Subject: Flexible coupling for our pump sets

We build motor-driven oil pump sets and need a flexible shaft coupling between motor and pump, about 10,000 a year.

The heaviest pump takes 75 N m at 1,450 rpm, with peaks of 180 N m at starting or on a pressure spike. Smaller pumps run at up to 3,000 rpm. Both shaft ends are 30 mm k6 with keys 8 x 7 to DIN 6885-1, 50 mm long, starting 2 mm from the shaft's end. The ends face each other 4 mm apart, and heat and fitting change that by up to 1 mm either way. The shafts may be 0.4 mm out of line, or at 0.8 degrees to each other, but not both in full.

The coupling sits in a closed bell housing with a clear bore of 100 mm, and may be 100 mm long in all. Keep it under 2.2 kg, as it hangs on the shaft ends. Nothing may stand proud of its turning surfaces. The air inside is between -10 and +60 °C, and nobody will lubricate it.

The fitter can't see the coupling as the pump goes on. It must find its way together when the shafts are up to 2 mm aside, with one shaft turned by hand. Whatever wears must be renewable with the pump drawn back 60 mm, leaving everything else on the shafts. Total rotary play when new should stay under 2 degrees.

Our manufacturer is an ordinary power transmission works. It has machining, gear cutting and heat treatment in house, and regular suppliers for castings, forgings, pressings, sintered parts, rubber and plastic mouldings, and standard fasteners.

# The design

**Turning an offset into two angles**

The brief sets two torques, 75 N m running and 180 N m at peak. I size for 100 and 200 N m to keep a margin on both. The harder demands are the 0.4 mm offset, dry running and an assembly that nobody can see.

A jaw coupling with an elastic spider also runs dry and plugs together. But it has one soft ring, so the offset has to be squeezed into that ring every turn under full torque, 87,000 times an hour at 1,450 rpm. A single toothed joint takes an angle but no offset at all. Two toothed joints in a row take both: a floating sleeve leans between two hubs and turns the offset into a small angle at each. I choose that, with steel hubs and a nylon sleeve. A steel sleeve would need grease and seals, which the brief rules out.

Each hub has a tooth ring 20 mm wide, starting 1.5 mm from its inner face. With the hubs flush with the shaft ends, the ring centres lie 27 mm apart, or 26 when the gap closes to 3 mm. Then 0.4 mm needs atan(0.4/26) = 0.88 degrees. I design each mesh for 1 degree.

**Thin steel teeth, thick nylon teeth**

The housing leaves room for a large tooth circle, and I use it. The load on a tooth falls with the radius and again with the number of teeth. A 55 mm pitch circle with the same teeth would load each one (73.5/55)² = 1.8 times as much as the 73.5 mm that I take.

There are 42 teeth of module 1.75 at 25 degrees. Steel is far stronger than nylon, so I don't share the 5.5 mm pitch equally. A negative profile shift leaves the hub teeth 1.4 mm thick on the pitch circle at mid-width, and room for nylon teeth more than twice as thick.

Straight hub teeth would bear on their ends when tilted. Over the 15 mm in mesh, 1 degree would also eat 15 x tan 1° = 0.26 mm of play. So I crown the flanks to a radius of 100 mm. The teeth then run nearly to a point at both ends, and the same tilt takes only 0.03 mm.

Backlash is 0.4 mm a mesh. Besides the tilt, about 0.04 goes to the moulding draft when the sleeve lies hard against a hub. About 0.08 goes at -10 °C, because nylon shrinks more than steel. That leaves some 0.25 mm for moulding error. The flanks centre the sleeve; its crests stand 0.6 mm clear of the hub's roots at the crown.

**A sleeve that can be moulded**

At 10,000 a year, cutting 84 internal grooves from nylon bar makes no sense. I mould the sleeve in PA6. Solid behind the grooves, its wall would be over 6 mm thick, cool about 2.5 times as slowly as 4 mm, and tend to void. So each groove runs on outward as a slot, out to about 80 mm across, which leaves a wall of about 4 mm between the end tapers, inside 88 mm. The slots flare so that the teeth between them keep an even thickness of about 3.4 mm.

The slots have a price. Only about 2.3 mm of each nylon tooth's height bears, and the load acts 4.7 mm from the root. At 200 N m the tooth force is 200,000/35.3 = 5,670 N, or 135 N a tooth if all share. Bending is then 135 x 4.7/(16.5 x 3.4²/6) = 20 MPa. I estimate up to 225 N on the worst tooth when tilted, which gives 33 MPa against a yield of about 45 for damp nylon at room temperature. Fifty teeth on the same circle with the same slots would be only 2.4 mm thick and see about 60% more stress, so I stay with 42. The wall between the meshes sees only about 5 MPa of shear at peak.

A rib 4 mm wide in the middle keeps the sleeve between the tooth rings, with 1.5 mm of float each way, so it needs no circlips. The slots thin the rib to a 1 mm web where they enter it. Two toothed cores meet at the rib and draw out to either end, so the inside has 0.6 degrees of draft both ways. The outside is drafted one way, up to a parting line where the upper end taper starts. A diaphragm gate across the rib's bore fills the ring evenly and is cut out afterwards.

For blind entry each mouth is plain, 80.5 mm across and 2.5 mm deep. The hub's tooth ends measure 74 mm, so they enter up to 3.2 mm aside if the sleeve sits level. Behind the mouth the sleeve's tooth ends form a cone that pushes the hub toward the middle. As a shaft is turned, the pointed hub teeth find the grooves.

**Hubs that stay on their shafts**

The hubs are C45 steel, sawn from 80 mm bar and turned in two chuckings, with bore, tooth ring and one face in the same chucking. Sintering would suit 20,000 a year, but teeth that are pointed at both ends can't leave a die lengthways. I hob them instead, with one straight and two slanted cuts, and the root stays at one depth. Body and nose are 65 mm, below the 67.1 mm root circle, so the hob runs out freely. A body left at 75 mm beyond the teeth would block the hob and add 0.18 kg a hub, which takes the coupling to 2.3 kg.

The bore is 30 H7 with a through keyway, 8 JS9 wide and 3.3 mm deep, which can be broached. At peak the key carries 200,000/16.65 = 12,000 N. Over the 35 x 3 mm of flank behind the key's round end that is 114 MPa, against a yield of about 305 for normalised C45.

A bought M8 x 12 cup point screw to ISO 4029 presses on the key's back. At 10 N m it pushes with about 10,000/(0.2 x 8) = 6,250 N. With friction of 0.15 at two faces it holds some 1,900 N, against 0.2 x 5,670/cos 25° = 1,250 N of tooth friction at peak. It sits 10 mm from the outer face, and its countersink stays 4.5 mm clear of the sleeve at full float.

**Putting it together**

Run a screw with medium threadlocker into each hub until its tip is level with the keyway's floor. Slide each hub over its key, flush with the shaft end, and tighten the screw to 10 N m. Push the dry sleeve onto the motor's hub. Bring up the pump, turning one shaft until the teeth enter. With each hub still 4.5 mm short of its place the coupling measures 97 mm; at the 4 mm gap it is 88 mm, with the tooth rings flush with the sleeve's ends.

**Check against the brief**

- Torque: met on static stress at room temperature. Peaks at +60 °C are to be tested, as nylon softens. Strength there isn't shown: the hot yield must first be set against the 33 MPa, raised by the notch at the slots' 0.5 mm corners. If it falls short, the sleeve needs a stronger plastic or thicker teeth.
- Speed of 3,000 rpm: met for strength; the rim runs at 14 m/s and hoop stress stays under 0.5 MPa, with the pull of the teeth on the wall. At the coupling's rated 6,000 rpm it stays under 2 MPa. Balance is to be tested.
- Shafts and keys: met, with a 30 H7 bore and an 8 JS9 keyway 0.3 mm clear of the key's back.
- Offset of 0.4 mm: met, 0.88 degrees at the closest gap. Angle of 0.8 degrees: met, even if one mesh takes it all.
- Axial movement of 1 mm: met for room; at the closest gap 2 mm of sleeve float remains, or about 0.9 mm with the full offset. Tooth wear at the widest gap is to be tested, for the last reason below.
- Envelope: met, 88 mm across, and 89 mm long at the widest gap.
- Mass: met, about 1.95 kg.
- Nothing proud: met on the coupling itself; the screws sit at least 2.2 mm below the surface. At full float up to 2.5 mm of a tooth ring shows past the sleeve's end, but inside the sleeve's diameter. Behind each hub, the last 10 mm of the key stands 3 mm above the shaft; I have to ask the buyer whether it may, or whether shorter keys can be fitted.
- Dry running: wear life is to be tested, and with it the fatigue of the nylon teeth, whose load swings every turn when tilted. At 1 degree and 75 N m, with friction of 0.2, each mesh makes 0.2 x 75/cos 25° x 4 x 0.0175 x 24.2 = 28 W at 1,450 rpm. How hot that makes the sleeve in the closed housing must be worked out before release; too hot, and it needs a nylon with less friction.
- Blind entry from 2 mm aside: not met if the sleeve hangs free. Its play lets the free end droop some 2 mm, and the mouth takes only 3.2 mm in all. It needs a wider mouth or a means to hold the sleeve level, and is then to be tested, as the cone is blunt and needs friction below 0.4.
- Renewal: met; the 47 mm sleeve comes out through a 60 mm gap.
- Play: about 1.25 degrees over both meshes as drawn. The 2 degrees leave 0.24 mm a mesh for moulding error and swelling in damp, and the sleeve's tolerances must be set to keep within that.

Three weak spots remain. The nylon is about 5 mm thick where a tooth meets the wall, so first mouldings should be sectioned for voids. The slanted cuts make facets instead of a true arc, which raises the flank pressure until they run in. And with the gap at 5 mm and the sleeve hard against one hub, the other crown runs only 2.5 mm from where the nylon teeth are cut back, so a tilted contact can reach the cone. To prevent that, the nylon teeth must reach further out.

design.py (build123d, millimetres) builds the pieces and their assembly, and ends with product, the parts list, where each made piece names the folder of its shop programs. Its other words: bodies: what moves as one, the first standing still; joints: a tree, each at 0 in the pose drawn; stops: copies that meet at the end of a range; order: each copy with the way it comes from, and how far; show: about six seconds of the product at work; stands: false if it is held, hung or bolted down; spins: how it spins; part_of: the larger machine; yearly: how many are made in a year; spec: the ratings, loads, sizes and flows of such a product.

FILE: design.py
"""Drum gear coupling with a nylon sleeve, size 42: 100 N m rated, 200 N m peak, 6000 rpm, runs dry."""

import math

from build123d import *


# Involute teeth of both meshes
module, teeth, pressure_angle = 1.75, 42, 25
pitch_d = module * teeth
tip_d, tip_end_d = 75, 74  # at mid-width, and at the pointed ends
root_d = tip_d - 4.5 * module  # close to the hub's body; the root stays straight
shift = (tip_d - pitch_d) / (2 * module) - 1  # of the profile, in modules
tooth_thickness = module * (math.pi / 2 + 2 * shift * math.tan(math.radians(pressure_angle)))
root_fillet = 0.6
backlash = 0.4  # of each mesh in its running place, taken off the hub's teeth
crown_radius = 100  # of a hub tooth's flanks along its width: they run together to a point at each end

# Hub: z runs from its inner face outward, and the keyway lies toward +x
hub_d, hub_length = 65, 42
rim_chamfer, bore_chamfer = 1.5, 1
nose_length, nose_chamfer = 1.5, 0.5
ring_width = 20
ring_middle, ring_end = nose_length + ring_width / 2, nose_length + ring_width
shoulder_fillet = 0.5
bore_d, bore_tolerance = 30, 0.021  # H7, for a k6 shaft end
keyway_width, keyway_depth = 8, 3.3  # DIN 6885-1, JS9, for the shaft's key 8 x 7
keyway_floor = bore_d / 2 + keyway_depth
key_clearance = 0.3  # over the key's back

# Set screw, ISO 4029, whose cup point bites into the key: tightened to 10 N m, with medium threadlocker
screw_d, screw_pitch, screw_length = 8, 1.25, 12
screw_z, screw_countersink = hub_length - 10, 9
socket_flats, socket_depth, cup_d, cup_depth = 4, 5, 5, 1.5

# Sleeve: z runs from its middle
sleeve_d, sleeve_length = 88, 47
taper_length, taper_end_d, end_radius = 7.5, 83.5, 1.5
parting_z = sleeve_length / 2 - taper_length
rib_width, rib_bore = 4, 66.5  # the rib keeps the sleeve between the tooth rings
crest_d = root_d + 1.2  # clear of the hub's roots: the flanks centre the sleeve
wall, web = 4, 1  # a slot behind each groove cores the moulding out to this wall, and the rib to this web
slot_width, slot_depth, slot_fillet = 2.3, 4, 0.5
mouth_d, mouth_depth, mouth_radius = 80.5, 2.5, 0.3  # plain, and just wider than the slots
lead_in = 2.5  # behind the mouth the tooth ends form a cone, which guides a hub that comes in blind
draft = 0.6  # degrees

# Assembly
hub_gap = 4  # when running: the coupling is then 88 long, its tooth rings flush with the sleeve's ends
mesh_z = hub_gap / 2 + ring_middle  # the sleeve's drafted teeth have their sizes here, where the crowns run
drawn_out = 4.5
tilt = 1  # degrees that each hub may rock in the sleeve
hub_x, axis_height = hub_gap / 2 + drawn_out, sleeve_d / 2


def corners(sketch, *points):
    return [sketch.vertices().sort_by_distance(point)[0] for point in points]


def flank(thickness, inner_r, outer_r, turn=0):
    """Three points on the +y flank of an involute tooth that points along +x, turned by so many degrees."""
    on_pitch, points = math.radians(pressure_angle), []
    for r in (inner_r, (inner_r + outer_r) / 2, outer_r):
        here = math.acos(pitch_d / 2 * math.cos(on_pitch) / r)
        half_angle = thickness / pitch_d + (math.tan(on_pitch) - on_pitch) - (math.tan(here) - here)
        points.append(Vector(r, 0).rotate(Axis.Z, math.degrees(half_angle) + turn))
    return points


def tooth_space(side):
    """The space between a flank and its mirror image."""
    other = [Vector(p.X, -p.Y) for p in side]
    with BuildSketch(mode=Mode.PRIVATE) as space:
        with BuildLine():
            ThreePointArc(*side)
            Line(side[-1], other[-1])
            ThreePointArc(*other)
            Line(other[0], side[0])
        make_face()
    return space.sketch


def make_hub():
    r, bore_r = hub_d / 2, bore_d / 2
    tip_start, tip_end = (tip_end_d / 2, nose_length), (tip_end_d / 2, ring_end)
    crown = (ring_width / 2) ** 2 / (2 * crown_radius)
    with BuildPart() as gap:  # narrowest at mid-width, which crowns the flanks
        for z, relief in ((nose_length, crown), (ring_middle, 0), (ring_end, crown)):
            thickness = tooth_thickness - backlash - 2 * relief
            with BuildSketch(Plane.XY.offset(z)) as space:
                add(tooth_space(flank(thickness, root_d / 2, tip_d / 2 + 0.1, turn=-180 / teeth)))
                fillet(space.vertices().group_by(Axis.X)[0], root_fillet)
        loft()
    with BuildPart() as hub:
        with BuildSketch(Plane.XZ) as section:
            with BuildLine():
                Polyline(tip_end, (r, ring_end), (r, hub_length), (bore_r, hub_length),
                         (bore_r, 0), (r, 0), (r, nose_length), tip_start)
                ThreePointArc(tip_start, (tip_d / 2, ring_middle), tip_end)  # the tips are crowned too
            make_face()
            fillet(corners(section, (r, nose_length), (r, ring_end)), shoulder_fillet)
            chamfer(corners(section, (r, hub_length)), rim_chamfer)
            chamfer(corners(section, (r, 0)), nose_chamfer)
            chamfer(corners(section, (bore_r, 0), (bore_r, hub_length)), bore_chamfer)
        revolve(axis=Axis.Z)
        with PolarLocations(0, teeth, start_angle=180 / teeth):
            add(gap.part, mode=Mode.SUBTRACT)
        with BuildSketch():
            Rectangle(keyway_floor, keyway_width, align=(Align.MIN, Align.CENTER))
        extrude(amount=hub_length, mode=Mode.SUBTRACT)
        with Locations(Plane((r, 0, screw_z), z_dir=(1, 0, 0))):
            CounterSinkHole(screw_d / 2, screw_countersink / 2, r - keyway_floor, counter_sink_angle=90)
    return hub.part


def make_sleeve():
    end, rib, slope = sleeve_length / 2, rib_width / 2, math.tan(math.radians(draft))
    mouth = [(mouth_d / 2, end), (mouth_d / 2 - mouth_depth * slope, end - mouth_depth)]
    crest = [(crest_d / 2 + (z - mesh_z) * slope, z) for z in (end - mouth_depth - lead_in, rib)]
    inside = [*mouth, *crest, (rib_bore / 2, rib)]
    outside = [(taper_end_d / 2, -end), (sleeve_d / 2 - 2 * parting_z * slope, -parting_z),
               (sleeve_d / 2, parting_z), (taper_end_d / 2, end)]
    with BuildPart() as grooves:  # one from each end, drafted all round
        for z in (rib, end):
            growth = (z - mesh_z) * slope
            thickness = tooth_thickness + 2 * growth / math.cos(math.radians(pressure_angle))
            with BuildSketch(Plane.XY.offset(z)):
                add(tooth_space(flank(thickness, root_d / 2, tip_d / 2)))
        loft(ruled=True)
        with BuildSketch(Plane.XY.offset(web / 2)) as slot:  # flared, so that the teeth between keep an even thickness
            with Locations((sleeve_d / 2 - parting_z * slope - wall - slot_depth / 2, 0)):
                Trapezoid(slot_width, slot_depth, 90 - 180 / teeth, rotation=90)
            fillet(slot.vertices(), slot_fillet)
        extrude(amount=end, taper=-draft)
        mirror(about=Plane.XY)
    with BuildPart() as sleeve:
        with BuildSketch(Plane.XZ) as section:
            Polygon(*outside, *inside, *[(r, -z) for r, z in reversed(inside)], align=None)
            fillet(corners(section, outside[0], outside[-1]), end_radius)
            fillet(corners(section, (mouth_d / 2, -end), (mouth_d / 2, end)), mouth_radius)
        revolve(axis=Axis.Z)
        with PolarLocations(0, teeth):
            add(grooves.part, mode=Mode.SUBTRACT)
    return sleeve.part


def make_set_screw():
    with BuildPart() as screw:
        Cylinder(screw_d / 2, screw_length, align=(Align.CENTER, Align.CENTER, Align.MAX))
        chamfer(screw.edges().sort_by(Axis.Z)[0], (screw_d - cup_d) / 2)
        with Locations((0, 0, -screw_length)):
            Cone(cup_d / 2, 0, cup_depth, align=(Align.CENTER, Align.CENTER, Align.MIN), mode=Mode.SUBTRACT)
        with BuildSketch():
            RegularPolygon(socket_flats / 2, 6, major_radius=False)
        extrude(amount=-socket_depth, mode=Mode.SUBTRACT)
    return screw.part


if __name__ == "__main__":
    hub, sleeve, set_screw = make_hub(), make_sleeve(), make_set_screw()
    motor_side = Location((-hub_x, 0, axis_height), (0, -90, 180))
    pump_side = Location((hub_x, 0, axis_height), (0, 90, 0))
    over_keyway = Location((keyway_floor + screw_length, 0, screw_z), (0, 90, 0))
    assembly = Compound(children=[
        Location((0, 0, axis_height), (0, 90, 0)) * sleeve,  # Sleeve-1
        motor_side * hub,  # Hub-1
        pump_side * hub,  # Hub-2
        motor_side * over_keyway * set_screw,  # Set screw-1
        pump_side * over_keyway * set_screw,  # Set screw-2
    ])

to_rib = hub_x + nose_length - rib_width / 2
to_free = sleeve_length / 2 - hub_x
onto_key = 360 * key_clearance / screw_pitch  # there the screw meets the key in the machine's shaft
off_thread = 360 * (hub_d / 2 - keyway_floor) / screw_pitch
peak_torque = 200  # N m
hub_middle, key_arm = hub_x + hub_length / 2, keyway_floor - keyway_depth / 2
key_force = round(1000 * peak_torque / key_arm)
mesh = {"type": "turn-slide", "axis": [1, 0, 0], "about": [0, 1, 0], "comes_out": True,
        "range": {"slide": [-to_rib, to_free], "turn": [-tilt, tilt]}}
# The key that stops the screw belongs to the machine's shaft
thread = {"type": "screw", "axis": [0, 0, 1], "pitch": screw_pitch, "range": [-off_thread, onto_key], "comes_out": True}
product = {
    "name": "Nylon sleeve drum gear coupling, size 42",
    "yearly": 10000,
    "part_of": "motor-driven oil pump",
    "stands": False,
    "pieces": {
        "Hub": {"folder": "hub", "material": "steel C45", "finish": "bright steel"},
        "Sleeve": {"folder": "sleeve", "material": "PA6", "finish": "#e6dfcb plastic"},
        "Set screw": {"bought": f"cup point socket set screw ISO 4029 M{screw_d}x{screw_length} 45H", "material": "steel",
                      "finish": "blackened steel", "grams": 3,
                      "threads": [{"male": True, "d": screw_d, "pitch": screw_pitch, "from": [0, 0, 0], "to": [0, 0, -screw_length]}]},
    },
    "bodies": {"motor hub": ["Hub-1"], "sleeve": ["Sleeve-1"], "pump hub": ["Hub-2"],
               "motor screw": ["Set screw-1"], "pump screw": ["Set screw-2"]},
    "joints": [
        {"name": "motor mesh", "on": "motor hub", "moves": "sleeve", "at": [-hub_x - ring_middle, 0, axis_height], **mesh},
        {"name": "pump mesh", "on": "sleeve", "moves": "pump hub", "at": [hub_x + ring_middle, 0, axis_height], **mesh},
        {"name": "motor lock", "on": "motor hub", "moves": "motor screw",
         "at": [-hub_x - screw_z, 0, axis_height - keyway_floor], **thread},
        {"name": "pump lock", "on": "pump hub", "moves": "pump screw",
         "at": [hub_x + screw_z, 0, axis_height - keyway_floor], **thread},
    ],
    "stops": [{"joint": "motor mesh.slide", "at": -to_rib, "between": ["Sleeve-1", "Hub-1"]},
              {"joint": "pump mesh.slide", "at": -to_rib, "between": ["Hub-2", "Sleeve-1"]}],
    "spins": {"axis": [1, 0, 0], "at": [0, 0, axis_height]},  # the motor's shaft turns it as a whole, 1:1
    "order": [
        {"put": ["Hub-1"]},
        {"put": ["Set screw-1"], "from": [0, 0, -1], "travel": 20},
        {"put": ["Sleeve-1"], "from": [1, 0, 0], "travel": 30},
        {"group": "pump side", "steps": [{"put": ["Hub-2"]}, {"put": ["Set screw-2"], "from": [0, 0, -1], "travel": 20}]},
        {"put": ["@pump side"], "from": [1, 0, 0], "travel": 30},
    ],
    "show": [
        {"move": {"pump mesh.slide": to_free}, "seconds": 0.6},
        {"move": {"motor mesh.slide": -drawn_out, "pump mesh.slide": -drawn_out,
                  "motor lock": onto_key, "pump lock": onto_key}, "seconds": 1},
        {"move": {"motor mesh.turn": tilt, "pump mesh.turn": tilt}, "seconds": 0.4},
        {"move": {"motor mesh.turn": -tilt}, "seconds": 0.4},
        {"move": {"motor mesh.turn": 0, "pump mesh.turn": 0}, "seconds": 0.4},
        {"move": {"spin": 720}, "seconds": 3.2, "steady": True},
    ],
    "spec": {
        "size": [2 * (hub_x + hub_length), sleeve_d, sleeve_d],
        "grams": 1950,
        "mates": [["Hub-1", f"keyed hub {bore_d}"], ["Hub-2", f"keyed hub {bore_d}"]],
        # The peak torque about the shafts' axis, as the pump's shaft applies it: on the keyway's flank and against the bore
        "loads": [{"on": "Hub-2", "newtons": key_force, "way": [0, 1, 0], "at": [hub_middle, keyway_width / 2, axis_height - key_arm]},
                  {"on": "Hub-2", "newtons": key_force, "way": [0, -1, 0], "at": [hub_middle, -bore_d / 2, axis_height]}],
    },
}
